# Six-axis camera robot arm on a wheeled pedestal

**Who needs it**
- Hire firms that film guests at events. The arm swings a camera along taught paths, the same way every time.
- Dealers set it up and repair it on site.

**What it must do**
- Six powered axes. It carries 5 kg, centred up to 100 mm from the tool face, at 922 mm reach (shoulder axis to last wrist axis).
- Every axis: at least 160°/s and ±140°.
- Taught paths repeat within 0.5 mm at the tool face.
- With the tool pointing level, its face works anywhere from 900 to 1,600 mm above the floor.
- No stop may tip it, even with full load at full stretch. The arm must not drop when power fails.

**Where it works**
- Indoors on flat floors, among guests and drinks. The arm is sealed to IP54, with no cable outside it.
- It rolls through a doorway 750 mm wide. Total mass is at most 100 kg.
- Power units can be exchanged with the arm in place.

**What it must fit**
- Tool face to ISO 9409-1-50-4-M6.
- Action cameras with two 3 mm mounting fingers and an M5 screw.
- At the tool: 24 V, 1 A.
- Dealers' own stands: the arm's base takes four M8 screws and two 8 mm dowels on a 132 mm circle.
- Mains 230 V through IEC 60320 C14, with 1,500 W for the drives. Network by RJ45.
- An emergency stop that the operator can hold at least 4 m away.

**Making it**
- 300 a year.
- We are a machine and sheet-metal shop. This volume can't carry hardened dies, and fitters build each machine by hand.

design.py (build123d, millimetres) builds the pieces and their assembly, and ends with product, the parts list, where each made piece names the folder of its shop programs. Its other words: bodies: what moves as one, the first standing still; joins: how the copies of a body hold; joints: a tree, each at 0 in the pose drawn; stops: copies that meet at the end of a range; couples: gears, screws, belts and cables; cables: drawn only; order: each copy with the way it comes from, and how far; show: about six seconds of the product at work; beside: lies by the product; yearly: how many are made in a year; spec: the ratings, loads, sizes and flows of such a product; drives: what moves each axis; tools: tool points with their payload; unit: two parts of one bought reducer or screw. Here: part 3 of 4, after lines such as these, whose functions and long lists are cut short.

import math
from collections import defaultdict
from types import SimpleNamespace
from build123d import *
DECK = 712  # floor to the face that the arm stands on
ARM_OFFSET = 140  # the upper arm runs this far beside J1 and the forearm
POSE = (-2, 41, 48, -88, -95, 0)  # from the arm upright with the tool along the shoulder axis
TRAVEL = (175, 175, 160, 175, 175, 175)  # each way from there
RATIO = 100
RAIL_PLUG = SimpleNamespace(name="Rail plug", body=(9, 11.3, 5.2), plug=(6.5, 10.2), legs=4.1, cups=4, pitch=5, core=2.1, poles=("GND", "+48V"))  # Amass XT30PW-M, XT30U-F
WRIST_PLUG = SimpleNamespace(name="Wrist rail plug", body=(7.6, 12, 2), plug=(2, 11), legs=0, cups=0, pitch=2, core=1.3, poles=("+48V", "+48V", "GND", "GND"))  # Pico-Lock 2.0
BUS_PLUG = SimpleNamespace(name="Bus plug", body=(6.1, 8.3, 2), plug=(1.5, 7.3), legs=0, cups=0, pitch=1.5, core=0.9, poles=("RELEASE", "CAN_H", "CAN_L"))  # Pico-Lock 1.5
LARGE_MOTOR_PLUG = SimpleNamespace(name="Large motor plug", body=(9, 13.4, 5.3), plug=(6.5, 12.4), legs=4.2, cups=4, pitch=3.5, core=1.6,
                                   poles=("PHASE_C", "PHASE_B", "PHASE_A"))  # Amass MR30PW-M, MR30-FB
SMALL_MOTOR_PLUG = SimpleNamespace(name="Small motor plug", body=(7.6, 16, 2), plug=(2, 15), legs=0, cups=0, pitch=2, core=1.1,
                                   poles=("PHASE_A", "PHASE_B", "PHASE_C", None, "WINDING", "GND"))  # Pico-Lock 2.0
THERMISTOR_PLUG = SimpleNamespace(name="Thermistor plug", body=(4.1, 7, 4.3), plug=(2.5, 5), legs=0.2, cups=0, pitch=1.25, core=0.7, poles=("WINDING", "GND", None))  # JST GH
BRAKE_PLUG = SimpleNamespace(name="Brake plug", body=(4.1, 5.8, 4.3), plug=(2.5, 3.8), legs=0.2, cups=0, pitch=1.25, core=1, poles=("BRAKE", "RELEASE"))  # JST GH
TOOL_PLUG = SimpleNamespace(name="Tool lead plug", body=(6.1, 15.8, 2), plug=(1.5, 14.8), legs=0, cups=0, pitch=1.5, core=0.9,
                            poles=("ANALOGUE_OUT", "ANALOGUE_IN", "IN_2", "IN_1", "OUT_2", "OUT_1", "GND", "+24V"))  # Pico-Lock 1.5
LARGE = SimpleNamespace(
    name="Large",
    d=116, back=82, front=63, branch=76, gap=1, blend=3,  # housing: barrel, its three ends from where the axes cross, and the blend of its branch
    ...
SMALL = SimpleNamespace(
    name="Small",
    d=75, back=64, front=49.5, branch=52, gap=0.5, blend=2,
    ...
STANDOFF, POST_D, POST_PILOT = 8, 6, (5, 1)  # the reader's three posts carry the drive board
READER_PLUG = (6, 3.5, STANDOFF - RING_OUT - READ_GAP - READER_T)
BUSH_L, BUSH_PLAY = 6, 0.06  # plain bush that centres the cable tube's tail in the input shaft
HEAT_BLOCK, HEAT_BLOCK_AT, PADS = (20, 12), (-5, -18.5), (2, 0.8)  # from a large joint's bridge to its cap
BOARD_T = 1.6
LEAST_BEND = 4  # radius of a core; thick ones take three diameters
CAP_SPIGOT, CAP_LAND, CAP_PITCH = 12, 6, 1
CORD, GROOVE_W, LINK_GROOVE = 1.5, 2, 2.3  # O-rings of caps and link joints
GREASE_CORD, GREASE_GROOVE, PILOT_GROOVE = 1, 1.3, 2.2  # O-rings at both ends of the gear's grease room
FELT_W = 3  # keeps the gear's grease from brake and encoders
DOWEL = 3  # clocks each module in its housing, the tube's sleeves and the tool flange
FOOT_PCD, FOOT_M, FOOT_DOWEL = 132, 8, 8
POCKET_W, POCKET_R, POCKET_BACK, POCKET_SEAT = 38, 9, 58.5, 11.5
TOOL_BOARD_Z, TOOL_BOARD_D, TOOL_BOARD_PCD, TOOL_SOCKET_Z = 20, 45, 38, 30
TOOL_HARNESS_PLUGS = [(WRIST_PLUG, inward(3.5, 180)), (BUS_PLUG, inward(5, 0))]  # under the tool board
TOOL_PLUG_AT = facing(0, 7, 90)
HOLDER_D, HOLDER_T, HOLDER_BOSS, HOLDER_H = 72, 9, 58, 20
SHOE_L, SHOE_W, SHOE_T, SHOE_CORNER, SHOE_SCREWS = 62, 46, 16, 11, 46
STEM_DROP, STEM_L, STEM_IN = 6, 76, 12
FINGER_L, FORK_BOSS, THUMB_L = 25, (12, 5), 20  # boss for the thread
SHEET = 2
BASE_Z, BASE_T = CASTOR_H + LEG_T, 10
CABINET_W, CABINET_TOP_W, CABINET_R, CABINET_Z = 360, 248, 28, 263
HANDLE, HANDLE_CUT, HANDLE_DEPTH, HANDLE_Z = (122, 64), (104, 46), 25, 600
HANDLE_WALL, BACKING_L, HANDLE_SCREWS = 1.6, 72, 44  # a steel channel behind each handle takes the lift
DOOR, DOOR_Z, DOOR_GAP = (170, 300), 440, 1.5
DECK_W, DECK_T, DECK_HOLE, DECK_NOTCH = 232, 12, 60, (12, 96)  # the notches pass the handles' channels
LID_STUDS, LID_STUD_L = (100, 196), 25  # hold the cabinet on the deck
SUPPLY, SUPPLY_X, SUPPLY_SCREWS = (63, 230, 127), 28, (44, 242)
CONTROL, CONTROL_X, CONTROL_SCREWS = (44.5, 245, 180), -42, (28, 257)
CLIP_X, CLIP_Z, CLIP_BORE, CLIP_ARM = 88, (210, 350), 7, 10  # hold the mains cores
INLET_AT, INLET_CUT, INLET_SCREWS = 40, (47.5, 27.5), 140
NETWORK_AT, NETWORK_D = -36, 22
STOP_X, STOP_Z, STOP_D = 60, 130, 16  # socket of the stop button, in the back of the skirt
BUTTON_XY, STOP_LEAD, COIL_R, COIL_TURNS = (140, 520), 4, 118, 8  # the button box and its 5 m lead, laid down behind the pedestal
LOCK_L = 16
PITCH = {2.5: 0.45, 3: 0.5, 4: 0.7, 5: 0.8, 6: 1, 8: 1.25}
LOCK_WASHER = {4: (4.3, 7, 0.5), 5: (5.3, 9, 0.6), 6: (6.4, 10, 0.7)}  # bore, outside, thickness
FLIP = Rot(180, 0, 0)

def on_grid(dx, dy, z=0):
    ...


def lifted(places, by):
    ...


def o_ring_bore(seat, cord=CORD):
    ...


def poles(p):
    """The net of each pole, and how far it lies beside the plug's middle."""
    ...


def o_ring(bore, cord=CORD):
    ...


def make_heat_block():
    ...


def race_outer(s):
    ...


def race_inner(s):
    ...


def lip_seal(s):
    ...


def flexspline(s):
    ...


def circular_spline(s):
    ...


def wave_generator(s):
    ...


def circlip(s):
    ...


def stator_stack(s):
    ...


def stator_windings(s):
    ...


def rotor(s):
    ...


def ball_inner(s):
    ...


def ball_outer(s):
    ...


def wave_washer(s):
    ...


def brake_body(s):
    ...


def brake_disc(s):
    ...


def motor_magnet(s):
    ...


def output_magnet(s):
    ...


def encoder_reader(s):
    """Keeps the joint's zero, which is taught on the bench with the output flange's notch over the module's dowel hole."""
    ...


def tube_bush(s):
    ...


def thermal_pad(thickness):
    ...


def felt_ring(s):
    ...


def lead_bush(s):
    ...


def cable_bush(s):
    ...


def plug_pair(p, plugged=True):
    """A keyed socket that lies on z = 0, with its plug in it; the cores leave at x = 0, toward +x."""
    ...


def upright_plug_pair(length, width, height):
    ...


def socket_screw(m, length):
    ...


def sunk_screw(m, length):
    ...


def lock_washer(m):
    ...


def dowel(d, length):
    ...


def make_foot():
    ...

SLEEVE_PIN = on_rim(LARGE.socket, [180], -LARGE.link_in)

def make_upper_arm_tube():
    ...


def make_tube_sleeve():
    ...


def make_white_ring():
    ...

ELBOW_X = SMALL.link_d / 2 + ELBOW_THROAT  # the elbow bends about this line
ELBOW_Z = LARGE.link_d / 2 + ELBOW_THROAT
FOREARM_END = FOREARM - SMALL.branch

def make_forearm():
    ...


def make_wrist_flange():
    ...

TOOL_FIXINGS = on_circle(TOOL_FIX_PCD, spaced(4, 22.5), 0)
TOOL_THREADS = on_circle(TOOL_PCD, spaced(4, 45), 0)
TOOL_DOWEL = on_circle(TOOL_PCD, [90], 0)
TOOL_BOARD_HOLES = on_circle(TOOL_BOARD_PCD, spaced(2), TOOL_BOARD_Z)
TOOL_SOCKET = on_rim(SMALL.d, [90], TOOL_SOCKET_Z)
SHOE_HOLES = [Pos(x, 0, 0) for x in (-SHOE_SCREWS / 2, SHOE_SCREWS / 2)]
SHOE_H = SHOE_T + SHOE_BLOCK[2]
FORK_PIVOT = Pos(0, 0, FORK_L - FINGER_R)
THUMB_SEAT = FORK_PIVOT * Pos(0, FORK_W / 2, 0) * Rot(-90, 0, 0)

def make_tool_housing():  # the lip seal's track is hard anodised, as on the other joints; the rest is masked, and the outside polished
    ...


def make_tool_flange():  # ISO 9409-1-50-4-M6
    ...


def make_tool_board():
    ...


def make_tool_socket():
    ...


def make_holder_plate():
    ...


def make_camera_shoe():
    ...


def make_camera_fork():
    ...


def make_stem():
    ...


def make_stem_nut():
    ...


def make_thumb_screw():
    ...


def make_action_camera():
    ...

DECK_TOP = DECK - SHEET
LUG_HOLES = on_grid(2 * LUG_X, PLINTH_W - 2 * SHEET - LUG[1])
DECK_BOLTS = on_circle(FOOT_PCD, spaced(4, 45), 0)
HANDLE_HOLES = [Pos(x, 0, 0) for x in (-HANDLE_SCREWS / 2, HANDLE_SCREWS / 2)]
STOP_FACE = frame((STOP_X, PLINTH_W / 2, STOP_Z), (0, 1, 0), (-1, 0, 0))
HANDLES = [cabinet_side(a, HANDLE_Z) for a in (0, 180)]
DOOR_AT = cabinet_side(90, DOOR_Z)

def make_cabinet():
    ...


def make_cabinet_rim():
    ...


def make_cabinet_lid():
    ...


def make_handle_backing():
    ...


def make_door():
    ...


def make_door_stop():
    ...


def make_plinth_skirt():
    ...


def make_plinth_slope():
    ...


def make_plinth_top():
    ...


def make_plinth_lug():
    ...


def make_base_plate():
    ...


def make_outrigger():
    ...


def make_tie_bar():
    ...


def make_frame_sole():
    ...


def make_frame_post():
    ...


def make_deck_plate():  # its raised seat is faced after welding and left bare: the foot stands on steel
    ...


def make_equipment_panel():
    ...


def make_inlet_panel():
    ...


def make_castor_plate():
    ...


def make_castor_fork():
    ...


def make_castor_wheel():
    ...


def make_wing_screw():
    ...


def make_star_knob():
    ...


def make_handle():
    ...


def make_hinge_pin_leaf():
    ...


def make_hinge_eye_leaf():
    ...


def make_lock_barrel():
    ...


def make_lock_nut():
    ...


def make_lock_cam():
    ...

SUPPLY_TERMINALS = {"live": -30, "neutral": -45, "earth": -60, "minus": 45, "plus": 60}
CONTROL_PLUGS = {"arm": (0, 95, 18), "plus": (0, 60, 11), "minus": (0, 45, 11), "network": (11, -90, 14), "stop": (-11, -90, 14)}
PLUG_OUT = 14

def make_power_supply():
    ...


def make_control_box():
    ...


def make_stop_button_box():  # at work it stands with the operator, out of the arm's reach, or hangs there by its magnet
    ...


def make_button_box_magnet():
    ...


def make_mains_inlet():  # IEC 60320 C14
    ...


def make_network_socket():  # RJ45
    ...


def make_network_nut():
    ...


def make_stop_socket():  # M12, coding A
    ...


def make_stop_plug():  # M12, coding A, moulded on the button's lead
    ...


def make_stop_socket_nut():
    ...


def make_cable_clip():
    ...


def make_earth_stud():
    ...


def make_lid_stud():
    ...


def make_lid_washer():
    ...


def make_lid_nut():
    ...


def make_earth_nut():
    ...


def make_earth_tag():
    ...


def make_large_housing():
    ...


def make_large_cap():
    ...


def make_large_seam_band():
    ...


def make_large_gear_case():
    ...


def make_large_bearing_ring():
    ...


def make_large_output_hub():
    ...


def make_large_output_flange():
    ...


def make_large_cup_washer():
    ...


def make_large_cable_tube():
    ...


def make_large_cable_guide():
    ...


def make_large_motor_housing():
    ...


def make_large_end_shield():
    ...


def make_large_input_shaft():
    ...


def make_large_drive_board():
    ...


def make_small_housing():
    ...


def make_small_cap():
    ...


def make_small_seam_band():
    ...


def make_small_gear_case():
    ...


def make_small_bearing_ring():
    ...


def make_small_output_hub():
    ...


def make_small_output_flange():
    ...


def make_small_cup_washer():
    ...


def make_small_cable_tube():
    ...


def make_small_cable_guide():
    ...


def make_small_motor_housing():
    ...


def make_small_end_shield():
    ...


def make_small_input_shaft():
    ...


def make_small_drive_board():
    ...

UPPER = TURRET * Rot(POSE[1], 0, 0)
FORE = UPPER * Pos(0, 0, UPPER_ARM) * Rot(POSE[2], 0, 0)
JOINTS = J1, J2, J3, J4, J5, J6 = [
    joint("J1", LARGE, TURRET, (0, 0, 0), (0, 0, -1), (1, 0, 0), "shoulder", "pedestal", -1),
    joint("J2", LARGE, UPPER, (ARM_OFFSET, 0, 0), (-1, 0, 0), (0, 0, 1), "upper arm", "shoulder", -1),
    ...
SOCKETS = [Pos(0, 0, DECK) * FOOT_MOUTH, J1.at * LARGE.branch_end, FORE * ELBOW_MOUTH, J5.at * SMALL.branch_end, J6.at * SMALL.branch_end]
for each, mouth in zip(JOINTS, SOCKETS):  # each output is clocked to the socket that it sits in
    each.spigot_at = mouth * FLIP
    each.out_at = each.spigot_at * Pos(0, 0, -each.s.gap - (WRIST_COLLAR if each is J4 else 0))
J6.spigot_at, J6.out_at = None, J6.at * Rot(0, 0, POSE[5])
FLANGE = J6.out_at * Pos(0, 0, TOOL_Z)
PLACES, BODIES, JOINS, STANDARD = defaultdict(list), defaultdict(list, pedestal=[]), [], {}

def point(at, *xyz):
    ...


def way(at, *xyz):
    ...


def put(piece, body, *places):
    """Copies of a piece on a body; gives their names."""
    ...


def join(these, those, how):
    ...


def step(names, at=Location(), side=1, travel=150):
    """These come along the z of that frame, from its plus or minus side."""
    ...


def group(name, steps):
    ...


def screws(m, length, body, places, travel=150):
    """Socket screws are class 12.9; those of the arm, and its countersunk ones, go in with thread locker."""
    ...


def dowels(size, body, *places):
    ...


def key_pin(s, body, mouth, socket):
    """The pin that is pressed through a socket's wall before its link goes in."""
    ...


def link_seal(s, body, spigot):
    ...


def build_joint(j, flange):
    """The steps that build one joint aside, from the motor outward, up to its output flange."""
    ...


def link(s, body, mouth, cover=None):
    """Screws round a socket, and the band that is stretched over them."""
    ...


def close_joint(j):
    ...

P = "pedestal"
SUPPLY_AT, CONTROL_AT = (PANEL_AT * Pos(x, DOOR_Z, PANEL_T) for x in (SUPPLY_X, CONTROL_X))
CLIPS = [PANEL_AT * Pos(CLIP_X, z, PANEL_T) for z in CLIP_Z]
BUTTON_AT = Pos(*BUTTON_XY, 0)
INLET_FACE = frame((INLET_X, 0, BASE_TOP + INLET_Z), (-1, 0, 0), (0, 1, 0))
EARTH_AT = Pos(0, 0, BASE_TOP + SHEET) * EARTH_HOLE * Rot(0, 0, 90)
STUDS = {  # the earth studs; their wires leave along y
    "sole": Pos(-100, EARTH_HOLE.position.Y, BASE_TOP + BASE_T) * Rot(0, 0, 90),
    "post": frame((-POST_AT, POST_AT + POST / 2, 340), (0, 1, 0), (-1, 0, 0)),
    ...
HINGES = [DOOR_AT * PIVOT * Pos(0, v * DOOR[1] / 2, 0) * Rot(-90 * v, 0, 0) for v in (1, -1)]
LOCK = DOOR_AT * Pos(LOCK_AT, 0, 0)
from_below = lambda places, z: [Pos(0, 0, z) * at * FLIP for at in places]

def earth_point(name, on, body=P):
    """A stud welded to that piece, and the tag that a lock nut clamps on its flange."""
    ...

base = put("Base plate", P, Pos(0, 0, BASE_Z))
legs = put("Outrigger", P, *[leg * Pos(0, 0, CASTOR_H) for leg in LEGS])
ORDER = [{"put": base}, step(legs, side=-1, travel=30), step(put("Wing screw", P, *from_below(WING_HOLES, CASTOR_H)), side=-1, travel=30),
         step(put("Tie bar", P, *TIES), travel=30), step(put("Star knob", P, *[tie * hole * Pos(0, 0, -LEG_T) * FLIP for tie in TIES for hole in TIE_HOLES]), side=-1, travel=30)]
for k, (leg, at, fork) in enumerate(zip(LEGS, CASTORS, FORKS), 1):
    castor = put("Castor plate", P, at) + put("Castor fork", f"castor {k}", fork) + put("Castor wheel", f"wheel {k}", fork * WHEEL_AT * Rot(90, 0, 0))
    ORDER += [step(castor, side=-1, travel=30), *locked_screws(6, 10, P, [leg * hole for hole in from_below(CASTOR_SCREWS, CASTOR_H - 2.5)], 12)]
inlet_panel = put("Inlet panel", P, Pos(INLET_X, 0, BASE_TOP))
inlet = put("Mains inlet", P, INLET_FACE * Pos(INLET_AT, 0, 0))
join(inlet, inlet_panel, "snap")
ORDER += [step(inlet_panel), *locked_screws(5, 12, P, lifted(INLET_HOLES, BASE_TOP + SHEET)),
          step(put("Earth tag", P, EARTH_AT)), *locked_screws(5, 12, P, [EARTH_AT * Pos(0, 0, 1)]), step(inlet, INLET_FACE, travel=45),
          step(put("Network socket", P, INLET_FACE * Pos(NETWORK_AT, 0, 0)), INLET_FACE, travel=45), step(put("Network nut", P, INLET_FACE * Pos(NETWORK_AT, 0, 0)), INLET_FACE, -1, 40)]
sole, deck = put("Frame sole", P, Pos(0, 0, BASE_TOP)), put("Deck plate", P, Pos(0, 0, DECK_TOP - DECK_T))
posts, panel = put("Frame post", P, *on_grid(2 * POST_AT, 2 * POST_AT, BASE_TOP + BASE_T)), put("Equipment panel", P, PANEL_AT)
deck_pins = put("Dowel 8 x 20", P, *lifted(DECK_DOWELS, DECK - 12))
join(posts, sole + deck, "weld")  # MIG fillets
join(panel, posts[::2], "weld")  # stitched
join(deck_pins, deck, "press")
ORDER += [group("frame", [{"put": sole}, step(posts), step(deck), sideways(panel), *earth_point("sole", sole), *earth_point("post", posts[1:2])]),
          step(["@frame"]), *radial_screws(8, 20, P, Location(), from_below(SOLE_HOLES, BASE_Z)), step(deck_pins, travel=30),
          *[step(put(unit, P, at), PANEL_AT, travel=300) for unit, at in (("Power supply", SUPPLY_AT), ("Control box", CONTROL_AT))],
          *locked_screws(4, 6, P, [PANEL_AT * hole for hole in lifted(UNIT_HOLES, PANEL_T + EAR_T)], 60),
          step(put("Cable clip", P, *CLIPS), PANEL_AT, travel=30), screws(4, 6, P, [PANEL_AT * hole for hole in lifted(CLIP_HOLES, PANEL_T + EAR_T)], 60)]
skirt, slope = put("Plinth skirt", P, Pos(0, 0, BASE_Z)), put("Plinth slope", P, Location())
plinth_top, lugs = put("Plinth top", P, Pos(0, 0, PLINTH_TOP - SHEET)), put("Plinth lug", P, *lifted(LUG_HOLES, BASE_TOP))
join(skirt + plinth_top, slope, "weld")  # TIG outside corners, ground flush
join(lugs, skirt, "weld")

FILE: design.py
ORDER += [group("plinth", [{"put": skirt}, step(lugs, side=-1, travel=30), step(slope), step(plinth_top, travel=20), *earth_point("plinth", plinth_top),
                           step(put("Stop socket", P, STOP_FACE), STOP_FACE, travel=45), step(put("Stop socket nut", P, STOP_FACE), STOP_FACE, -1, 40)]),
          step(["@plinth"], travel=650),
          screws(6, 16, P, from_below(LUG_HOLES, BASE_Z), 30)]

shell, lid, door = put("Cabinet", P, Location()), put("Cabinet lid", P, Pos(0, 0, DECK_TOP)), put("Door", "door", DOOR_AT * Pos(0, 0, -SHEET))
cabinet_rim = put("Cabinet rim", P, Pos(0, 0, CABINET_Z))
door_stop = put("Door stop", P, DOOR_AT * Pos(-DOOR[0] / 2 - 4, 0, -SHEET))
pin_leaves, eye_leaves, handles = put("Hinge pin leaf", P, *HINGES), put("Hinge eye leaf", "door", *HINGES), put("Handle", P, *HANDLES)
barrel, lock_cam = put("Lock barrel", "door", LOCK), put("Lock cam", "lock", LOCK)
backings = put("Handle backing", P, *lifted(HANDLES, -SHEET - HANDLE_DEPTH))
lid_studs = put("Lid stud", P, *from_below(on_grid(*LID_STUDS), DECK_TOP))
under_deck = from_below(on_grid(*LID_STUDS), DECK_TOP - DECK_T)
join(lid + door_stop + pin_leaves + backings, shell, "weld")
join(cabinet_rim, shell, "weld")  # TIG along the sheet's edge, ground to the tube's round
join(lid_studs, lid, "weld")
join(eye_leaves, door, "weld")
join(handles, shell, "snap")
ORDER += [group("cabinet", [{"put": shell}, step(cabinet_rim, side=-1, travel=20), *[step([name], at, -1, 30) for name, at in zip(backings, HANDLES)],
                            step(door_stop, DOOR_AT, -1, 30), step(door, DOOR_AT, travel=30),
                            *[step([pin, eye], DOOR_AT, -1, 30) for pin, eye in zip(pin_leaves, eye_leaves)],
                            group("lid", [{"put": lid}, step(lid_studs, side=-1, travel=30)]), step(["@lid"], travel=40),
                            step(barrel, DOOR_AT, travel=30), step(put("Lock nut", "door", LOCK), DOOR_AT, -1, 30), step(lock_cam, DOOR_AT, -1, 30),
                            *earth_point("cabinet", shell), *earth_point("door", door, "door")]),
          step(["@cabinet"], travel=480)]
door_open = {name: [0, 300, 0] for name in BODIES["door"] + BODIES["lock"]}
for piece, lift in (("Lid washer", 0), ("Lid nut", 1.6)):  # in through the open door, over the units, and up onto the studs
    for pair, across in ((under_deck[::2], [[0, LID_STUDS[1], 0]]), (under_deck[1::2], [])):
        ORDER += [{"put": put(piece, P, *lifted(pair, lift)), "path": [[0, 0, -20], *across, [0, 0, -100], [0, 120, 0]], "aside": door_open}]
for name, at in zip(handles, HANDLES):
    ORDER += [step([name], at, travel=40), screws(4, 6, P, [at * hole for hole in lifted(HANDLE_HOLES, HANDLE_WALL - HANDLE_DEPTH)], 40)]

button, magnet = put("Stop button box", P, BUTTON_AT), put("Button box magnet", P, BUTTON_AT)
join(magnet, button, "glue")
ORDER += [group("button box", [{"put": button}, step(magnet, side=-1, travel=10)]), step(["@button box"], travel=100),
          step(put("Stop plug", P, STOP_FACE), STOP_FACE, travel=20)]

# ---------------------------------------------------------------- the arm, from the foot outward; the harness is drawn in and plugged as each joint goes on
foot = put("Foot", P, Pos(0, 0, DECK))
ORDER += [group("foot", [{"put": foot}, key_pin(LARGE, P, SOCKETS[0], foot)]), step(["@foot"], travel=30),
          screws(FOOT_M, 25, P, lifted(DECK_BOLTS, DECK + POCKET_SEAT), 100)]
for each, mouth in zip((J1, J2), SOCKETS):
    ORDER += [group(each.name, build_joint(each, "Large output flange")), step([f"@{each.name}"], mouth, travel=40), *link(LARGE, each.out, mouth)]

arm_ends = [J2.at * LARGE.branch_end, J3.at * LARGE.branch_end]
arm_tube, sleeves = put("Upper arm tube", "upper arm", UPPER * Pos(ARM_OFFSET, 0, 0)), put("Tube sleeve", "upper arm", *arm_ends)
sleeve_holes = [at * SLEEVE_PIN[0] for at in arm_ends]
sleeve_pins, forearm = dowels((DOWEL, 8), "upper arm", *lifted(sleeve_holes, -8.5)), put("Forearm", "forearm", FORE)
join(sleeves, arm_tube, "glue")  # epoxy
JOINS += [[pin, sleeve, "press"] for pin, sleeve in zip(sleeve_pins, sleeves)]
ORDER += [group("arm tube", [{"put": arm_tube}, *[step([name], at, -1, 40) for name, at in zip(sleeves, arm_ends)], step(sleeve_pins, sleeve_holes[0], travel=15)]),
          step(["@arm tube"], arm_ends[0], travel=40),
          *link(LARGE, "upper arm", arm_ends[0], "White ring"),
          group("J3", build_joint(J3, "Large output flange")), step(["@J3"], arm_ends[1], -1, 40), *link(LARGE, "upper arm", arm_ends[1], "White ring"),
          group("forearm", [{"put": forearm}, key_pin(LARGE, "forearm", SOCKETS[2], forearm)]),
          step(["@forearm"], SOCKETS[2], -1, 40), *link(LARGE, "forearm", SOCKETS[2]), link_seal(SMALL, "forearm", FORE * Pos(0, 0, FOREARM_END))]
for each, flange, mouth in ((J4, "Wrist flange", J4.at * SMALL.branch_end), (J5, "Small output flange", SOCKETS[3]), (J6, "Tool housing", SOCKETS[4])):
    ORDER += [group(each.name, build_joint(each, flange)), step([f"@{each.name}"], mouth, -1, 30), *link(SMALL, each.case, mouth)]

TOOL_BOARD = J6.out_at * Pos(0, 0, TOOL_BOARD_Z)
TOOL_BOARD_TOP = TOOL_BOARD * Pos(0, 0, BOARD_T)
tool_board = put("Tool board", "tool", TOOL_BOARD)
tool_plugs = [name for p, at in TOOL_HARNESS_PLUGS for name in put(p.name, "tool", TOOL_BOARD * FLIP * at)], put(TOOL_PLUG.name, "tool", TOOL_BOARD_TOP * TOOL_PLUG_AT)
join(tool_plugs[0] + tool_plugs[1], tool_board, "solder")
ORDER += [group("tool board", [{"put": tool_board}, step(tool_plugs[0], FLANGE, -1), step(tool_plugs[1], FLANGE)]), step(["@tool board"], FLANGE),
          screws(2.5, 6, "tool", [J6.out_at * hole for hole in lifted(TOOL_BOARD_HOLES, BOARD_T)]),
          step(put("Tool socket", "tool", J6.out_at * TOOL_SOCKET[0]), J6.out_at * TOOL_SOCKET[0], travel=25),
          step(put("Tool flange", "tool", FLANGE), FLANGE), screws(4, 16, "tool", [FLANGE * hole for hole in lifted(TOOL_FIXINGS, -4.5)])]
for each in JOINTS:
    ORDER += close_joint(each)

SHOE = FLANGE * Pos(0, 0, HOLDER_H)
FORK = SHOE * Pos(0, 0, SHOE_H + STEM_L - 2 * STEM_IN)
flange_pin = put("Dowel 6 x 16", "tool", FLANGE * TOOL_DOWEL[0] * Pos(0, 0, -9))
join(flange_pin, ["Holder plate-1"], "glue")  # an h8 pin: it slides in the flange's H7 hole and stays with the holder
ORDER += [step(flange_pin, FLANGE), step(put("Holder plate", "tool", FLANGE), FLANGE), screws(6, 20, "tool", [FLANGE * hole for hole in lifted(TOOL_THREADS, HOLDER_T + 1)]),
          step(put("Camera shoe", "tool", SHOE), FLANGE), screws(5, 30, "tool", [SHOE * hole for hole in lifted(SHOE_HOLES, SHOE_T)]),
          step(put("Stem", "tool", FORK * Pos(STEM_DROP, 0, STEM_IN)), FLANGE),
          step(put("Stem nut", "tool", SHOE * Pos(STEM_DROP, 0, SHOE_H)), FLANGE), step(put("Stem nut", "tool", FORK * Pos(STEM_DROP, 0, -4)), FLANGE),
          step(put("Camera fork", "tool", FORK), FLANGE), step(put("Action camera", "tool", FORK * FORK_PIVOT), FLANGE)]
THUMB = FORK * THUMB_SEAT
ORDER += [step(put("Thumb screw", "tool", THUMB), THUMB, travel=25)]


# ================================================================ cables
def run(body, at, *stations):
    """Points of a cable's way in one frame, each with its heading."""
    return [[body, point(at, *p), way(at, *Vector(heading).normalized())] for p, heading in stations]


def back(stations):
    return [[body, p, [-v for v in heading]] for body, p, heading in stations[::-1]]


def cable(d, colour, through):
    return {"d": d, "finish": f"{colour} rubber", "through": through}


def bend_radius(d):
    return max(3 * d, LEAST_BEND)


def bent(body, at, d, *corners):
    """A core's way from corner to corner, in one frame, with each corner rounded."""
    ways = [(b - a).normalized() for a, b in zip(corners, corners[1:])]
    stations = [(corners[0], ways[0])]
    for corner, u, v in zip(corners[1:], ways, ways[1:]):
        reach = bend_radius(d) * math.tan(math.radians(u.get_angle(v)) / 2)
        stations += [(corner - u * reach, u), (corner + v * reach, v)]
    stations.append((corners[-1], ways[-1]))
    kept = [a for a, b in zip(stations[1:], stations[2:]) if min((a[0] - p).length for p in (b[0], corners[0])) > 0.5]
    return run(body, at, *[(tuple(p), tuple(heading)) for p, heading in (stations[0], *kept, stations[-1])])


def pole_mouth(p, at, y, ahead=0):
    return (at * Pos(ahead, y, p.body[2] / 2)).position


def at_level(p, z):
    return Vector(p.X, p.Y, z)


def from_the_middle(start, p, at, y):
    """Corners of a core that comes up through the cable guide, and runs over the board to its pole."""
    return start, at_level(start, p.body[2] / 2), pole_mouth(p, at, y, bend_radius(p.core) / 3), pole_mouth(p, at, y)


def from_the_rim(start, p, at, y):
    """Corners of a core that slants up to a notch, and turns over the board's edge into its pole."""
    radius = bend_radius(p.core)
    turn = pole_mouth(p, at, y, radius)
    return start, at_level(start, start.Z + 0.75 * radius), at_level(turn, turn.Z - 1.6 * radius), turn, pole_mouth(p, at, y)


def from_below_the_board(start, p, at, y):
    """The same for a plug under the tool board, where the harness comes from the plug's own side."""
    return [at_level(c, p.body[2] - c.Z) for c in from_the_rim(at_level(start, p.body[2] - start.Z), p, at, y)]


def through_tube(j):
    """From the output flange, along the axis, into the cable guide."""
    s, down = j.s, (0, 0, -1)
    return run(j.out, j.at, ((0, 0, s.out_floor + 1.2), down), ((0, 0, s.seat), down)) + run(j.case, j.at, ((0, 0, s.reader_back), down))


def through_branch(j):
    """From under the board's notch, beside the motor, into the branch."""
    s, up = j.s, (0, 0, 1)
    return run(j.case, j.at, ((s.lane, 0, s.board_z - BOARD_T + s.fan), up), ((s.lane, 0, -s.front - s.bend), up), ((s.lane + s.bend, 0, -s.front), (1, 0, 0)))


def tube_end(j):
    plugs = j.s.wrist_plugs + j.s.tube_plugs[2:] if j is J3 else j.s.tube_plugs
    return j.case, j.at * j.s.board_top, plugs, from_the_middle


def branch_end(j):
    return j.case, j.at * j.s.board_top, j.s.branch_plugs, from_the_rim


def cores_of(plugs):
    """Plug, place and pole of each core, in the order of HARNESS."""
    found = [(net, p, at, y) for p, at in plugs for net, y in poles(p)]
    return [core[1:] for net in HARNESS for core in found if core[0] == net]


def harness(first, line, last):
    """The seven cores of one lead, six round one along a line, and fanned out to the plugs at its ends."""
    cores, sides = cores_of(last[2]), [Plane((0, 0, 0), z_dir=line[0][2]).x_dir]
    for (_, _, u), (_, _, v) in zip(line, line[1:]):
        axis = Vector(u).cross(Vector(v))
        sides.append(sides[-1].rotate(Axis((0, 0, 0), axis), Vector(u).get_angle(Vector(v))) if axis.length > 1e-4 else sides[-1])

    def fanned(end, k, station):
        body, top, plugs, corners = end
        return bent(body, top, cores[k][0].core, *corners((top.inverse() * Pos(*station[1])).position, *cores_of(plugs)[k]))[1:]

    leads, lay = [], cores[0][0].core
    for k, (p, at, y) in enumerate(cores):
        along = [[body, point(Pos(Vector(spot) + side.rotate(Axis((0, 0, 0), heading), 60 * k) * lay * (k < 6))), heading] for (body, spot, heading), side in zip(line, sides)]
        colour = next(HARNESS[net] for net, pole in poles(p) if pole == y)
        leads.append(cable(p.core, colour, (back(fanned(first, k, along[0])) if first else []) + along + fanned(last, k, along[-1])))
    return leads


def joint_leads(j):
    """Three phase cores, the thermistor's twin lead and two brake leads: up through the board's notches, and over into their plugs."""
    s, top, leads = j.s, j.at * j.s.board_top, []
    depth = lambda z: s.board_z - BOARD_T - z
    wires = {net: (p, at, y) for p, at in s.motor_plugs for net, y in poles(p)}
    phase, twin = s.motor_plugs[0][0].core, THERMISTOR_PLUG.core
    for net, d, colour, r, angle in (*[(f"PHASE_{name}", phase, "orange", 0.58 * phase, a) for name, a in zip("ABC", (150, 270, 30))], ("WINDING", twin, "white", 0.36 * s.lead, 330)):
        p, at, y = wires[net]
        y += p.pitch / 2 * (net == "WINDING")
        start = Vector(0, -s.lead_r, depth(s.stack_back - s.coil)) + Vector(r, 0).rotate(Axis.Z, angle)
        turn = pole_mouth(p, at, y, bend_radius(d))
        leads.append(cable(d, colour, bent(j.case, top, d, start, at_level(start, -s.lead_turns[0]), at_level(turn, -s.lead_turns[1]), turn, pole_mouth(p, at, y))))
    p, at, rim = BRAKE_PLUG, s.brake_plug, s.stator[1] / 2
    for _, y in poles(p):  # the large brake's leads leave its rim, the small one's its back
        turn = pole_mouth(p, at, y, bend_radius(p.core))
        out, level = at_level(turn, 0), depth(s.brake_back)
        start = [at_level(out.normalized() * rim, level - 3), at_level(turn, level - 3)] if out.length > rim else [at_level(turn, level)]
        leads.append(cable(p.core, "blue", bent(j.case, top, p.core, *start, turn, pole_mouth(p, at, y))))
    return leads


def tool_lead():
    """Eight cores from the tool board's plug to the back of the M8 socket."""
    p, at, back_y = TOOL_PLUG, TOOL_PLUG_AT, SMALL.d / 2 - 14
    pins = [Vector(0, back_y, TOOL_SOCKET_Z - TOOL_BOARD_Z - BOARD_T) + Vector(2, 0).rotate(Axis.Y, a) for a in (22, 338, 68, 292, 112, 248, 158, 202)]
    return [cable(p.core, "grey", bent("tool", TOOL_BOARD_TOP, p.core, pole_mouth(p, at, y), pole_mouth(p, at, y, 2.5), pin - Vector(0, 2.5), pin)) for (_, y), pin in zip(poles(p), pins)]


def control_plug(name):
    return run(P, CONTROL_AT, ((*CONTROL_PLUGS[name][:2], CONTROL[2] + PLUG_OUT), (0, 0, -1)))


def supply_terminal(name):
    return run(P, SUPPLY_AT, ((0, SUPPLY_TERMINALS[name], SUPPLY[2] + PLUG_OUT), (0, 0, -1)))


def inlet_tab(x):
    return run(P, INLET_FACE, ((INLET_AT + x, 0, -36), (0, 0, -1)))


def via(*stations):
    return run(P, Location(), *stations)


def from_tag(name, barrel, side, body=P):
    """Out of one of an earth tag's two barrels, toward its plus or minus y."""
    at = STUDS[name] * Pos(0, 0, 1) if name in STUDS else EARTH_AT
    return run(body, at, ((15 * barrel, 2.5 * side, 3.5), (0, side, 0)))


def up_the_panel(name, angle, rank):
    """A mains core through both clips, and round to its terminal."""
    x, z = (1.75 * f(math.radians(angle)) for f in (math.cos, math.sin))
    clips = [station for at in CLIPS for station in run(P, at, ((x, 0, CLIP_BORE / 2 + 1 + z), (0, 1, 0)))]
    level, side = SUPPLY_TERMINALS[name], SUPPLY[0] / 2 + 12
    bow = run(P, SUPPLY_AT, ((side + 8 - 4 * rank, level, 45), (0, 0, 1)), ((side, level, SUPPLY[2] + PLUG_OUT), (0, 0, 1)), ((side / 2, level, SUPPLY[2] + PLUG_OUT + 20), (-1, 0, 0)))
    return clips + bow + supply_terminal(name)


def dc_lead(name):
    level, front = CONTROL_PLUGS[name][1], CONTROL[2] + PLUG_OUT
    bow = run(P, CONTROL_AT, ((SUPPLY_X - CONTROL_X, level, front - 12), (0, 0, 1)), (((SUPPLY_X - CONTROL_X) / 2, level, front + 20), (-1, 0, 0)))
    return back(supply_terminal(name)) + bow + control_plug(name)


def up_to_plug(name):
    """Up in front of the control box, and back into one of its lower plugs."""
    x, y, _ = CONTROL_PLUGS[name]
    return run(P, CONTROL_AT, ((x, y - 18, CONTROL[2] + PLUG_OUT + 18), (0, 1, 0))) + control_plug(name)


def stop_lead():
    """From the plug, over the tie bar, and round its coil on the floor to the button box."""
    coil = []
    for k in range(6 * COIL_TURNS):
        r, angle = COIL_R - (STOP_LEAD + 0.5) * k / 6, math.radians(60 * k - 90)
        coil.append(((r * math.cos(angle), r * math.sin(angle), STOP_LEAD / 2), (-math.sin(angle), math.cos(angle), 0)))
    drop = via(((STOP_X, 370, 124), (0, 1, -0.4)), ((STOP_X + 10, 398, 50), (0.3, 0.1, -1)))
    return run(P, STOP_FACE, ((0, 0, 48), (0, 0, 1))) + drop + run(P, BUTTON_AT, *coil, ((-20, -72, 6), (1, 0, 0)), ((0, -45, 12), (0, 1, 0)))


HARNESS = {"+48V": "red", "GND": "black", "CAN_H": "yellow", "CAN_L": "white", "RELEASE": "orange"}
CABLES = [
    *harness(None, back(control_plug("arm")) + via(((42, 136, 553), (0, 0, 1)), ((36, 100, 600), (-0.2, -1, 0.6)), ((0, 0, DECK), (0, 0, 1))) + through_tube(J1), tube_end(J1)),
    *harness(branch_end(J1), through_branch(J1) + through_tube(J2), tube_end(J2)),
    *harness(branch_end(J2), through_branch(J2) + back(through_branch(J3)), branch_end(J3)),
    *harness(tube_end(J3), back(through_tube(J3)) + run("forearm", FORE, ((ELBOW_X, 0, 0), (-1, 0, 0)), ((0, 0, ELBOW_Z), (0, 0, 1))) + back(through_branch(J4)), branch_end(J4)),
    *harness(tube_end(J4), back(through_tube(J4)) + back(through_branch(J5)), branch_end(J5)),
    *harness(tube_end(J5), back(through_tube(J5)) + back(through_branch(J6)), branch_end(J6)),
    *harness(tube_end(J6), back(through_tube(J6)), ("tool", TOOL_BOARD * FLIP, TOOL_HARNESS_PLUGS, from_below_the_board)),
    *tool_lead(),
    *[lead for each in JOINTS for lead in joint_leads(each)],
    cable(3, "brown", inlet_tab(12) + via(((-120, 45, 140), (1, -0.3, 0.2)), ((-84, -20, 160), (0, -1, 0.3))) + up_the_panel("live", 210, 0)),
    cable(3, "blue", inlet_tab(0) + via(((-125, 35, 138), (1, -0.3, 0.2)), ((-90, -20, 160), (0, -1, 0.3))) + up_the_panel("neutral", 330, 1)),
    cable(3, "green", inlet_tab(-12) + via(((-180, 18, 122), (0, -0.8, -0.6))) + back(from_tag("base", 1, -1))),
    cable(3, "green", from_tag("base", -1, -1) + back(from_tag("sole", -1, 1))),
    cable(3, "green", from_tag("sole", 1, -1) + via(((-72, -20, 140), (0, -1, 0.8))) + up_the_panel("earth", 90, 2)),
    cable(3, "green", from_tag("post", -1, -1) + via(((-70, 112, 275), (0.6, 0.2, -1))) + back(from_tag("plinth", -1, -1))),
    cable(3, "green", from_tag("post", 1, 1) + via(((-120, 138, 402), (-0.3, 1, 0.2))) + back(from_tag("cabinet", 1, -1))),
    cable(3, "green", from_tag("cabinet", -1, 1) + run(P, DOOR_AT, ((66, -108, -34), (-1, 0, 0))) + back(from_tag("door", 1, 1, "door"))),
    cable(4, "red", dc_lead("plus")),
    cable(4, "black", dc_lead("minus")),
    cable(5, "grey", run(P, INLET_FACE, ((NETWORK_AT, 0, -28), (0, 0, -1))) + via(((-135, -20, 200), (0, 0, 1)), ((-50, 40, 275), (1, 1, 0.3))) + up_to_plug("network")),
    cable(STOP_LEAD, "black", run(P, STOP_FACE, ((0, 0, -15), (0, 0, -1))) + via(((STOP_X - 5, 145, 210), (0, -0.3, 1))) + up_to_plug("stop")),
    cable(STOP_LEAD, "black", stop_lead()),
]


def copies(piece, shape):
    return [at * shape for at in PLACES[piece]]


if __name__ == "__main__":
    assembly = Compound(children=[
        *copies("Base plate", make_base_plate()),  # Base plate
        *copies("Outrigger", make_outrigger()),  # Outrigger
        *copies("Wing screw", make_wing_screw()),  # Wing screw
        *copies("Tie bar", make_tie_bar()),  # Tie bar
        *copies("Star knob", make_star_knob()),  # Star knob
        *copies("Castor plate", make_castor_plate()),  # Castor plate
        *copies("Castor fork", make_castor_fork()),  # Castor fork
        *copies("Castor wheel", make_castor_wheel()),  # Castor wheel
        *copies("Socket screw M6 x 10", socket_screw(6, 10)),  # Socket screw M6 x 10
        *copies("Lock washer M4", lock_washer(4)),  # Lock washer M4
        *copies("Lock washer M5", lock_washer(5)),  # Lock washer M5
        *copies("Lock washer M6", lock_washer(6)),  # Lock washer M6
        *copies("Inlet panel", make_inlet_panel()),  # Inlet panel
        *copies("Mains inlet", make_mains_inlet()),  # Mains inlet
        *copies("Earth tag", make_earth_tag()),  # Earth tag
        *copies("Socket screw M5 x 12", socket_screw(5, 12)),  # Socket screw M5 x 12
        *copies("Network socket", make_network_socket()),  # Network socket
        *copies("Network nut", make_network_nut()),  # Network nut
        *copies("Stop socket", make_stop_socket()),  # Stop socket
        *copies("Stop socket nut", make_stop_socket_nut()),  # Stop socket nut
        *copies("Stop plug", make_stop_plug()),  # Stop plug
        *copies("Frame sole", make_frame_sole()),  # Frame sole
        *copies("Deck plate", make_deck_plate()),  # Deck plate
        *copies("Frame post", make_frame_post()),  # Frame post
        *copies("Equipment panel", make_equipment_panel()),  # Equipment panel
        *copies("Dowel 8 x 20", dowel(8, 20)),  # Dowel 8 x 20
        *copies("Control box", make_control_box()),  # Control box
        *copies("Stop button box", make_stop_button_box()),  # Stop button box
        *copies("Button box magnet", make_button_box_magnet()),  # Button box magnet
        *copies("Earth stud", make_earth_stud()),  # Earth stud
        *copies("Earth nut", make_earth_nut()),  # Earth nut
        *copies("Countersunk screw M8 x 20", sunk_screw(8, 20)),  # Countersunk screw M8 x 20
        *copies("Power supply", make_power_supply()),  # Power supply
        *copies("Cable clip", make_cable_clip()),  # Cable clip
        *copies("Socket screw M4 x 6", socket_screw(4, 6)),  # Socket screw M4 x 6
        *copies("Plinth skirt", make_plinth_skirt()),  # Plinth skirt
        *copies("Plinth slope", make_plinth_slope()),  # Plinth slope
        *copies("Plinth top", make_plinth_top()),  # Plinth top
        *copies("Plinth lug", make_plinth_lug()),  # Plinth lug
        *copies("Socket screw M6 x 16", socket_screw(6, 16)),  # Socket screw M6 x 16
        *copies("Cabinet", make_cabinet()),  # Cabinet
        *copies("Cabinet rim", make_cabinet_rim()),  # Cabinet rim
        *copies("Cabinet lid", make_cabinet_lid()),  # Cabinet lid
        *copies("Lid stud", make_lid_stud()),  # Lid stud
        *copies("Lid washer", make_lid_washer()),  # Lid washer
        *copies("Lid nut", make_lid_nut()),  # Lid nut
        *copies("Door", make_door()),  # Door
        *copies("Door stop", make_door_stop()),  # Door stop
        *copies("Hinge pin leaf", make_hinge_pin_leaf()),  # Hinge pin leaf
        *copies("Hinge eye leaf", make_hinge_eye_leaf()),  # Hinge eye leaf
        *copies("Handle", make_handle()),  # Handle
        *copies("Handle backing", make_handle_backing()),  # Handle backing
        *copies("Lock barrel", make_lock_barrel()),  # Lock barrel
        *copies("Lock cam", make_lock_cam()),  # Lock cam
        *copies("Lock nut", make_lock_nut()),  # Lock nut
        *copies("Foot", make_foot()),  # Foot
        *copies("Socket screw M8 x 25", socket_screw(8, 25)),  # Socket screw M8 x 25
        *copies("Large motor housing", make_large_motor_housing()),  # Large motor housing
        *copies("Large input shaft", make_large_input_shaft()),  # Large input shaft
        *copies("Large rotor", rotor(LARGE)),  # Large rotor
        *copies("Large stator", stator_stack(LARGE)),  # Large stator
        *copies("Large end shield", make_large_end_shield()),  # Large end shield
        *copies("Large ball bearing inner", ball_inner(LARGE)),  # Large ball bearing inner
        *copies("Large ball bearing outer", ball_outer(LARGE)),  # Large ball bearing outer
        *copies("Large wave generator", wave_generator(LARGE)),  # Large wave generator
        *copies("Large circlip", circlip(LARGE)),  # Large circlip
        *copies("Large flexspline", flexspline(LARGE)),  # Large flexspline
        *copies("Large brake disc", brake_disc(LARGE)),  # Large brake disc
        *copies("Large motor encoder ring", motor_magnet(LARGE)),  # Large motor encoder ring
        *copies("Large output hub", make_large_output_hub()),  # Large output hub
        *copies("Large cable tube", make_large_cable_tube()),  # Large cable tube
        *copies("Large output encoder ring", output_magnet(LARGE)),  # Large output encoder ring
        *copies("Large encoder reader", encoder_reader(LARGE)),  # Large encoder reader
        *copies("Large tube bush", tube_bush(LARGE)),  # Large tube bush
        *copies("Large cable guide", make_large_cable_guide()),  # Large cable guide
        *copies("Large bearing ring", make_large_bearing_ring()),  # Large bearing ring
        *copies("Large lip seal", lip_seal(LARGE)),  # Large lip seal
        *copies("Large gear case seal", o_ring(LARGE.race[1], GREASE_CORD)),  # Large gear case seal
        *copies("Large motor housing seal", o_ring(o_ring_bore(LARGE.spline_d, GREASE_CORD), GREASE_CORD)),  # Large motor housing seal
        *copies("Large drive board", make_large_drive_board()),  # Large drive board
        *copies("Rail plug", plug_pair(RAIL_PLUG)),  # Rail plug

        *copies("Spare rail socket", plug_pair(RAIL_PLUG, plugged=False)),  # Spare rail socket
        *copies("Wrist rail plug", plug_pair(WRIST_PLUG)),  # Wrist rail plug
        *copies("Spare wrist rail socket", plug_pair(WRIST_PLUG, plugged=False)),  # Spare wrist rail socket
        *copies("Bus plug", plug_pair(BUS_PLUG)),  # Bus plug
        *copies("Large motor plug", plug_pair(LARGE_MOTOR_PLUG)),  # Large motor plug
        *copies("Thermistor plug", plug_pair(THERMISTOR_PLUG)),  # Thermistor plug
        *copies("Brake plug", plug_pair(BRAKE_PLUG)),  # Brake plug
        *copies("Encoder plug", upright_plug_pair(*READER_PLUG)),  # Encoder plug
        *copies("Bridge pad", thermal_pad(PADS[0])),  # Bridge pad
        *copies("Heat block", make_heat_block()),  # Heat block
        *copies("Cap pad", thermal_pad(PADS[1])),  # Cap pad
        *copies("Large housing", make_large_housing()),  # Large housing
        *copies("Dowel 3 x 12", dowel(3, 12)),  # Dowel 3 x 12
        *copies("Dowel 2 x 8", dowel(2, 8)),  # Dowel 2 x 8
        *copies("Dowel 3 x 8", dowel(3, 8)),  # Dowel 3 x 8
        *copies("Dowel 4 x 10", dowel(4, 10)),  # Dowel 4 x 10
        *copies("Dowel 5 x 10", dowel(5, 10)),  # Dowel 5 x 10
        *copies("Large output flange", make_large_output_flange()),  # Large output flange
        *copies("Large lead bush", lead_bush(LARGE)),  # Large lead bush
        *copies("Large cable bush", cable_bush(LARGE)),  # Large cable bush
        *copies("Large felt ring", felt_ring(LARGE)),  # Large felt ring
        *copies("Large windings", stator_windings(LARGE)),  # Large windings
        *copies("Large wave washer", wave_washer(LARGE)),  # Large wave washer
        *copies("Countersunk screw M3 x 8", sunk_screw(3, 8)),  # Countersunk screw M3 x 8
        *copies("Large brake", brake_body(LARGE)),  # Large brake
        *copies("Socket screw M3 x 16", socket_screw(3, 16)),  # Socket screw M3 x 16
        *copies("Socket screw M3 x 14", socket_screw(3, 14)),  # Socket screw M3 x 14
        *copies("Large circular spline", circular_spline(LARGE)),  # Large circular spline
        *copies("Large gear case", make_large_gear_case()),  # Large gear case
        *copies("Socket screw M4 x 25", socket_screw(4, 25)),  # Socket screw M4 x 25
        *copies("Large crossed roller inner", race_inner(LARGE)),  # Large crossed roller inner
        *copies("Large crossed roller outer", race_outer(LARGE)),  # Large crossed roller outer
        *copies("Large cup washer", make_large_cup_washer()),  # Large cup washer
        *copies("Socket screw M4 x 30", socket_screw(4, 30)),  # Socket screw M4 x 30
        *copies("Socket screw M5 x 25", socket_screw(5, 25)),  # Socket screw M5 x 25
        *copies("Large link seal", o_ring(o_ring_bore(LARGE.socket))),  # Large link seal
        *copies("Countersunk screw M5 x 14", sunk_screw(5, 14)),  # Countersunk screw M5 x 14
        *copies("Large seam band", make_large_seam_band()),  # Large seam band
        *copies("Upper arm tube", make_upper_arm_tube()),  # Upper arm tube
        *copies("Tube sleeve", make_tube_sleeve()),  # Tube sleeve
        *copies("White ring", make_white_ring()),  # White ring
        *copies("Forearm", make_forearm()),  # Forearm
        *copies("Small link seal", o_ring(o_ring_bore(SMALL.socket))),  # Small link seal
        *copies("Small motor housing", make_small_motor_housing()),  # Small motor housing
        *copies("Small input shaft", make_small_input_shaft()),  # Small input shaft
        *copies("Small rotor", rotor(SMALL)),  # Small rotor
        *copies("Small stator", stator_stack(SMALL)),  # Small stator
        *copies("Small end shield", make_small_end_shield()),  # Small end shield
        *copies("Small ball bearing inner", ball_inner(SMALL)),  # Small ball bearing inner
        *copies("Small ball bearing outer", ball_outer(SMALL)),  # Small ball bearing outer
        *copies("Small wave generator", wave_generator(SMALL)),  # Small wave generator
        *copies("Small circlip", circlip(SMALL)),  # Small circlip
        *copies("Small flexspline", flexspline(SMALL)),  # Small flexspline
        *copies("Small brake disc", brake_disc(SMALL)),  # Small brake disc
        *copies("Small motor encoder ring", motor_magnet(SMALL)),  # Small motor encoder ring
        *copies("Small output hub", make_small_output_hub()),  # Small output hub
        *copies("Small cable tube", make_small_cable_tube()),  # Small cable tube
        *copies("Small output encoder ring", output_magnet(SMALL)),  # Small output encoder ring
        *copies("Small encoder reader", encoder_reader(SMALL)),  # Small encoder reader
        *copies("Small tube bush", tube_bush(SMALL)),  # Small tube bush
        *copies("Small cable guide", make_small_cable_guide()),  # Small cable guide
        *copies("Small bearing ring", make_small_bearing_ring()),  # Small bearing ring
        *copies("Small lip seal", lip_seal(SMALL)),  # Small lip seal
        *copies("Small gear case seal", o_ring(SMALL.race[1], GREASE_CORD)),  # Small gear case seal
        *copies("Small motor housing seal", o_ring(o_ring_bore(SMALL.spline_d, GREASE_CORD), GREASE_CORD)),  # Small motor housing seal
        *copies("Small drive board", make_small_drive_board()),  # Small drive board
        *copies("Small motor plug", plug_pair(SMALL_MOTOR_PLUG)),  # Small motor plug
        *copies("Small housing", make_small_housing()),  # Small housing
        *copies("Wrist flange", make_wrist_flange()),  # Wrist flange
        *copies("Small lead bush", lead_bush(SMALL)),  # Small lead bush
        *copies("Small cable bush", cable_bush(SMALL)),  # Small cable bush
        *copies("Small felt ring", felt_ring(SMALL)),  # Small felt ring
        *copies("Small windings", stator_windings(SMALL)),  # Small windings
        *copies("Small wave washer", wave_washer(SMALL)),  # Small wave washer
        *copies("Small brake", brake_body(SMALL)),  # Small brake
        *copies("Small circular spline", circular_spline(SMALL)),  # Small circular spline
        *copies("Small gear case", make_small_gear_case()),  # Small gear case
        *copies("Small crossed roller inner", race_inner(SMALL)),  # Small crossed roller inner
        *copies("Small crossed roller outer", race_outer(SMALL)),  # Small crossed roller outer
        *copies("Small cup washer", make_small_cup_washer()),  # Small cup washer
        *copies("Socket screw M4 x 10", socket_screw(4, 10)),  # Socket screw M4 x 10
        *copies("Socket screw M3 x 25", socket_screw(3, 25)),  # Socket screw M3 x 25
        *copies("Socket screw M4 x 20", socket_screw(4, 20)),  # Socket screw M4 x 20
        *copies("Countersunk screw M3 x 10", sunk_screw(3, 10)),  # Countersunk screw M3 x 10
        *copies("Small seam band", make_small_seam_band()),  # Small seam band
        *copies("Small output flange", make_small_output_flange()),  # Small output flange
        *copies("Tool housing", make_tool_housing()),  # Tool housing
        *copies("Tool board", make_tool_board()),  # Tool board
        *copies("Tool lead plug", plug_pair(TOOL_PLUG)),  # Tool lead plug
        *copies("Socket screw M2.5 x 6", socket_screw(2.5, 6)),  # Socket screw M2.5 x 6
        *copies("Tool socket", make_tool_socket()),  # Tool socket
        *copies("Tool flange", make_tool_flange()),  # Tool flange
        *copies("Socket screw M4 x 16", socket_screw(4, 16)),  # Socket screw M4 x 16
        *copies("Large cap", make_large_cap()),  # Large cap
        *copies("Large cap seal", o_ring(o_ring_bore(LARGE.cap_seat))),  # Large cap seal
        *copies("Small cap", make_small_cap()),  # Small cap
        *copies("Small cap seal", o_ring(o_ring_bore(SMALL.cap_seat))),  # Small cap seal
        *copies("Dowel 6 x 16", dowel(6, 16)),  # Dowel 6 x 16
        *copies("Holder plate", make_holder_plate()),  # Holder plate
        *copies("Socket screw M6 x 20", socket_screw(6, 20)),  # Socket screw M6 x 20
        *copies("Camera shoe", make_camera_shoe()),  # Camera shoe
        *copies("Socket screw M5 x 30", socket_screw(5, 30)),  # Socket screw M5 x 30
        *copies("Stem", make_stem()),  # Stem
        *copies("Stem nut", make_stem_nut()),  # Stem nut
        *copies("Camera fork", make_camera_fork()),  # Camera fork
        *copies("Action camera", make_action_camera()),  # Action camera
        *copies("Thumb screw", make_thumb_screw()),  # Thumb screw
    ])

# ================================================================ the product
BLACK, STEEL_BLACK, ALUMINIUM = "#1b1b1d paint", "#202022 paint", "aluminium 6061-T6"


def made(names, material, finish, **more):
    return {name: {"folder": name.lower().replace(" ", "_"), "material": material, "finish": finish, **more} for name in names}


def bought(what, material, finish, grams, **more):
    return {"bought": what, "material": material, "finish": finish, "grams": grams, **more}


def thread(male, d, at, depth, pitch=None):
    return {"male": male, "d": d, "pitch": pitch or PITCH[d], "from": point(at), "to": point(at, 0, 0, -depth)}


def joint_pieces(s, motor, brake, grams):
    gear = "strain wave reducer, high-torque hollow cup component set {}, {} to 1, {} N m nominal, {} continuous, {} peak".format(s.gear, RATIO, *s.gear_limits)
    race = "crossed roller bearing {} x {} x {}, split outer ring".format(*s.race)
    cap_thread = Pos(0, 0, s.end + CAP_SPIGOT - 1), CAP_SPIGOT - CAP_LAND - 1, CAP_PITCH
    pieces = {
        "circular spline": bought(gear, "cast iron", "grey steel", grams[0]),
        "flexspline": bought(gear, "alloy steel", "bright steel", grams[1]),
        "wave generator": bought(gear, "bearing steel", "bright steel", grams[2]),
        "crossed roller outer": bought(race, "bearing steel", "ground steel", grams[3]),
        "crossed roller inner": bought(race, "bearing steel", "ground steel", grams[4]),
        "stator": bought(motor, "laminated silicon steel", "steel", grams[5]),
        "windings": bought(motor, "copper, potted", "copper", grams[6]),
        "rotor": bought(motor, "steel ring with neodymium magnets", "nickel", grams[7]),
        "brake": bought(brake, "steel and copper", "blackened steel", grams[8], threads=[thread(False, 3, at, 7 - POST_PILOT[1]) for at in lifted(s.post_holes, -POST_PILOT[1])]),
        "brake disc": bought(brake, "steel with friction lining", "grey steel", grams[9]),
        "motor encoder ring": bought(f"absolute encoder ring {s.magnet_d}, two nonius tracks of 1.3 mm poles on a steel hub, bore {s.shaft_end}", "steel", "blackened steel", grams[10]),
        "output encoder ring": bought(f"absolute encoder ring {s.index_d}, two nonius tracks of 1.3 mm poles on a steel back, bore {s.tube[1]}", "steel", "dark grey", grams[11]),
        "encoder reader": bought(f"dual absolute encoder reader {s.reader_d} on three posts, differential Hall arrays, 18 bit, SPI, 3.3 V, gap 0.3 to 0.7", "PBT-GF30", "black plastic", grams[12]),
        "circlip": bought(f"shaft circlip DIN 471 {s.shaft_end} x {s.clip[1]}, groove {s.clip[0]} x {s.clip[1] + 0.1:.1f}", "spring steel", "blackened spring steel", s.shaft_end ** 2 / 330, flexible=True),
        "tube bush": bought(f"PTFE-lined plain bush {s.tube[1]} x {s.shaft_bore} x {BUSH_L}", "bronze", "bronze", s.shaft_bore / 8),
        "ball bearing inner": {"bought": f"BEARING {s.ball_name}"},  # sealed on both sides
        "ball bearing outer": {"bought": f"BEARING {s.ball_name}"},
        "wave washer": bought(f"wave spring washer for a {s.ball[1]} mm bearing, free height 1.5", "spring steel", "blackened steel", s.ball[1] ** 2 / 1800),
        "lip seal": bought("rotary shaft seal {} x {} x {}, type G, nbr".format(*s.seal), "rubber NBR", "black rubber", s.seal[0] // 10),
        "lead bush": bought(f"insulating bush {s.lead} x {s.lead + 1.5} x {s.shield_w}", "phenolic laminate", "brown plastic", s.lead / 30),
        "cable bush": bought(f"flanged cable bush {s.tube[1] - 2} x {s.tube[1]}", "phenolic laminate", "brown plastic", s.tube[1] / 15),
        "felt ring": bought(f"felt sealing ring, {FELT_W} wide, for a {s.tube[1]} mm tube in a {s.shaft_bore} mm bore", "felt", "grey felt", 0.05),
        "cap seal": {"bought": f"ORING {o_ring_bore(s.cap_seat)}x{CORD}"},
        "link seal": {"bought": f"ORING {o_ring_bore(s.socket)}x{CORD}"},
        "gear case seal": {"bought": f"ORING {s.race[1]}x{GREASE_CORD}"},  # NBR
        "motor housing seal": {"bought": f"ORING {o_ring_bore(s.spline_d, GREASE_CORD)}x{GREASE_CORD}"},  # NBR
    }
    sized = lambda *names: [f"{s.name} {name}" for name in names]
    return {
        **made(sized("housing"), "aluminium A356", BLACK, threads=[thread(False, s.cap_thread, *cap_thread)]),
        **made(sized("cap"), ALUMINIUM, BLACK, threads=[thread(True, s.cap_thread, *cap_thread)]),
        **made(sized("gear case", "bearing ring", "motor housing", "end shield"), ALUMINIUM, "aluminium"),
        **made(sized("output flange"), "aluminium 7075-T6", "#2b2b2d anodised aluminium"),
        **made(sized("output hub", "input shaft", "cup washer"), "alloy steel 42CrMo4", "steel"),
        **made(sized("cable tube"), "stainless steel 304", "stainless steel"),
        **made(sized("cable guide"), "acetal (POM)", "white plastic"),
        **made(sized("drive board"), "FR4", "green"),
        **made(sized("seam band"), "silicone", "#1b1b1d rubber"),
        **{f"{s.name} {name}": entry for name, entry in pieces.items()},
    }


def axis_entry(k, j):
    on, moves = (j.out, j.case) if k < 2 else (j.case, j.out)
    return {"name": j.name, "type": "hinge", "on": on, "moves": moves, "at": point(j.at), "axis": way(j.at, 0, 0, j.sense), "range": [-TRAVEL[k] - POSE[k], TRAVEL[k] - POSE[k]]}


def hinge(name, on, at, **more):
    return {"name": name, "type": "hinge", "on": on, "moves": name, "at": point(at), "axis": way(at, 0, 0, 1), **more}


# The castors' pedals, which lock wheel and swivel while the arm works, are drawn as part of their forks
CASTOR = "chromed swivel castor with brake, 65 x 25 PU, plate 67 x 77, 70 kg"
CAM_LOCK = "keyed cam lock, barrel 19 by 16, straight cam of 35"
PIVOT_HINGE = "concealed weld-on pivot hinge, pin 4"

product = {
    "name": "Six-axis camera robot on a wheeled pedestal",
    "yearly": 300,
    "pieces": {
        **joint_pieces(LARGE, "frameless torque motor 70 x 25, bore 40, 1.75 N m, 48 V 14 A, 3000 rpm, with thermistor", "spring-applied ring brake 1.5 N m, 24 V 9 W, bore 24, 70 x 11",
                       (210, 78, 126, 173, 127, 232, 122, 148, 205, 40, 28, 9, 9)),
        **joint_pieces(SMALL, "frameless torque motor 50 x 14, bore 26, 0.42 N m, 48 V 4.2 A, with thermistor", "spring-applied ring brake 0.25 N m, 24 V 5 W, bore 16, 50 x 11",
                       (45, 18, 27, 70, 50, 79, 43, 49, 98, 13, 13, 4, 5)),
        **made(["Heat block"], ALUMINIUM, "aluminium"),
        **made(["Foot", "Upper arm tube"], ALUMINIUM, BLACK),
        **made(["Forearm"], "aluminium A356", BLACK),
        **made(["Wrist flange"], "aluminium 7075-T6", BLACK),
        **made(["Tube sleeve", "Tool flange"], ALUMINIUM, "aluminium"),
        **made(["Tool housing"], ALUMINIUM, "#e8e8ea polished aluminium"),
        **made(["Holder plate"], ALUMINIUM, "polished aluminium"),
        **made(["Camera shoe", "Camera fork"], ALUMINIUM, "#19191b anodised aluminium"),
        **made(["White ring"], "silicone", "#f2f2f2 rubber"),
        **made(["Tool board"], "FR4", "green"),
        **made(["Cabinet", "Cabinet rim", "Cabinet lid", "Door", "Door stop", "Plinth skirt", "Plinth slope", "Plinth top", "Plinth lug", "Base plate", "Outrigger", "Tie bar",
                "Frame sole", "Frame post", "Deck plate", "Equipment panel", "Inlet panel", "Handle backing"], "mild steel S235", STEEL_BLACK),
        **{name: {"bought": what, "finish": "blackened steel"} for name, what in STANDARD.items()},
        **{name: {"bought": "ISO2338 " + name.removeprefix("Dowel ").replace(" ", "")} for name in PLACES if name.startswith("Dowel")},
        **{f"Lock washer M{m}": bought("ribbed conical lock washer M{}, {} x {} x {}".format(m, *size), "spring steel", "blackened steel", round(m ** 3 / 850, 2))
           for m, size in LOCK_WASHER.items()},
        "Stem": {"bought": f"ROD M8x{STEM_L}", "finish": "blackened steel"},  # class 10.9
        "Stem nut": {"bought": "ISO4035 M8", "finish": "blackened steel"},
        "Rail plug": bought("keyed 2-pole plug and socket, 500 V 15 A, 30 A peak, Amass XT30U-F and XT30PW-M", "PA6", "yellow plastic", 2.6),
        "Spare rail socket": bought("keyed 2-pole shrouded socket, 500 V 15 A, Amass XT30PW-M", "PA6", "yellow plastic", 1.4),
        "Wrist rail plug": bought("latching 4-pole plug and socket, 250 V 5.5 A a pole, Molex Pico-Lock 205338-0004", "PA6", "black plastic", 0.5),
        "Spare wrist rail socket": bought("latching 4-pole shrouded socket, 250 V 5.5 A a pole, Molex Pico-Lock 205338-0004", "PA6", "black plastic", 0.3),
        "Bus plug": bought("latching 3-pole plug and socket, 150 V 3 A, Molex Pico-Lock 504050-0391", "PA6", "black plastic", 0.25),
        "Large motor plug": bought("keyed 3-pole plug and socket, 500 V 15 A, 30 A peak, Amass MR30-FB and MR30PW-M", "PA6", "yellow plastic", 3.6),
        "Small motor plug": bought("latching 6-pole plug and socket, 250 V 5 A a pole, Molex Pico-Lock 205338-0006", "PA6", "black plastic", 0.7),
        "Thermistor plug": bought("latching 3-pole plug and socket, 50 V 1 A, JST GH side entry", "PA6", "white plastic", 0.25),
        "Brake plug": bought("latching 2-pole plug and socket, 50 V 1 A, JST GH side entry", "PA6", "white plastic", 0.2),
        "Encoder plug": bought("keyed board-to-board plug and socket, 8 poles at 1.27, 2.8 high", "PA6", "black plastic", 0.2),
        "Bridge pad": bought("self-adhesive soft thermal pad 20 x 12 x 2, 5 W/m K", "acrylic rubber", "grey rubber", 1),
        "Cap pad": bought("self-adhesive soft thermal pad 20 x 12 x 1, 5 W/m K, with a slip film on its free face", "acrylic rubber", "grey rubber", 0.5),  # drawn as the cap squeezes it
        "Tool lead plug": bought("latching 8-pole plug and socket, 150 V 2.5 A, Molex Pico-Lock 504050-0891", "PA6", "black plastic", 0.5),
        "Tool socket": bought("M8 circular panel socket, 8 poles, 24 V 1.5 A", "brass", "nickel", 5, threads=[thread(True, 8, Location(), 14, 1)]),
        "Thumb screw": bought(f"thumb screw M5 x {THUMB_L} with fluted head", "stainless steel with nylon head", "black plastic", 7, threads=[thread(True, 5, Location(), THUMB_L)]),
        "Action camera": bought("action camera in its cage, with finger mount and own cell", "plastic", "#232325 plastic", 190, prop=True),
        "Castor plate": bought(CASTOR, "zinc steel", "chrome", 153),
        "Castor fork": bought(CASTOR, "zinc steel", "chrome", 271),
        "Castor wheel": bought(CASTOR, "polyurethane", "#ecebe8 plastic", 87),
        "Wing screw": bought("wing screw M8 x 16, DIN 316, black steel", "steel", "blackened steel", 26, threads=[thread(True, 8, Location(), 16)]),
        "Star knob": bought("star knob 44 with stud M8 x 16", "PA6 on steel", "black plastic", 28, threads=[thread(True, 8, Location(), 16)]),
        "Handle": bought("recessed handle 122 x 64, with barbs and two screw holes", "ABS", "#2a2a2c plastic", 30),
        "Hinge pin leaf": bought(PIVOT_HINGE, "mild steel S235", STEEL_BLACK, 22),
        "Hinge eye leaf": bought(PIVOT_HINGE, "mild steel S235", STEEL_BLACK, 18),
        "Lock barrel": bought(CAM_LOCK, "zinc", "chrome", 18, threads=[thread(True, 19, Location(), LOCK_L, 1)]),
        "Lock cam": bought(CAM_LOCK, "zinc", "chrome", 24),
        "Lock nut": bought("panel nut M19 x 1", "zinc steel", "zinc steel", 3, threads=[thread(False, 19, Pos(0, 0, -SHEET), 3, 1)]),
        "Power supply": bought("fan-cooled mains converter 230 V to 48 V 2000 W, 42 A, with shrouded terminals and mounting ears", "aluminium", "aluminium", 2000),
        "Control box": bought("robot control box 48 V with 30 A and 3 A fuses, two-channel stop relay with delayed contacts, brake resistor and network port, 245 x 180 x 44.5",
                              "steel", "grey paint", 2100),
        "Stop button box": bought("wired button box with two-channel emergency stop, 24 V, magnetic back and 5 m lead", "ABS", "yellow plastic", 220),
        "Button box magnet": {"bought": "MAGNET 25x4"},
        "Mains inlet": bought("IEC appliance inlet with two-pole switch beside it and 10 A fuse, C14, 250 V, snap-in, 2 mm", "PA6", "black plastic", 24),
        "Network socket": bought("RJ45 panel coupler M22", "PA6", "black plastic", 14, threads=[thread(True, NETWORK_D, Location(), 28, 1.5)]),
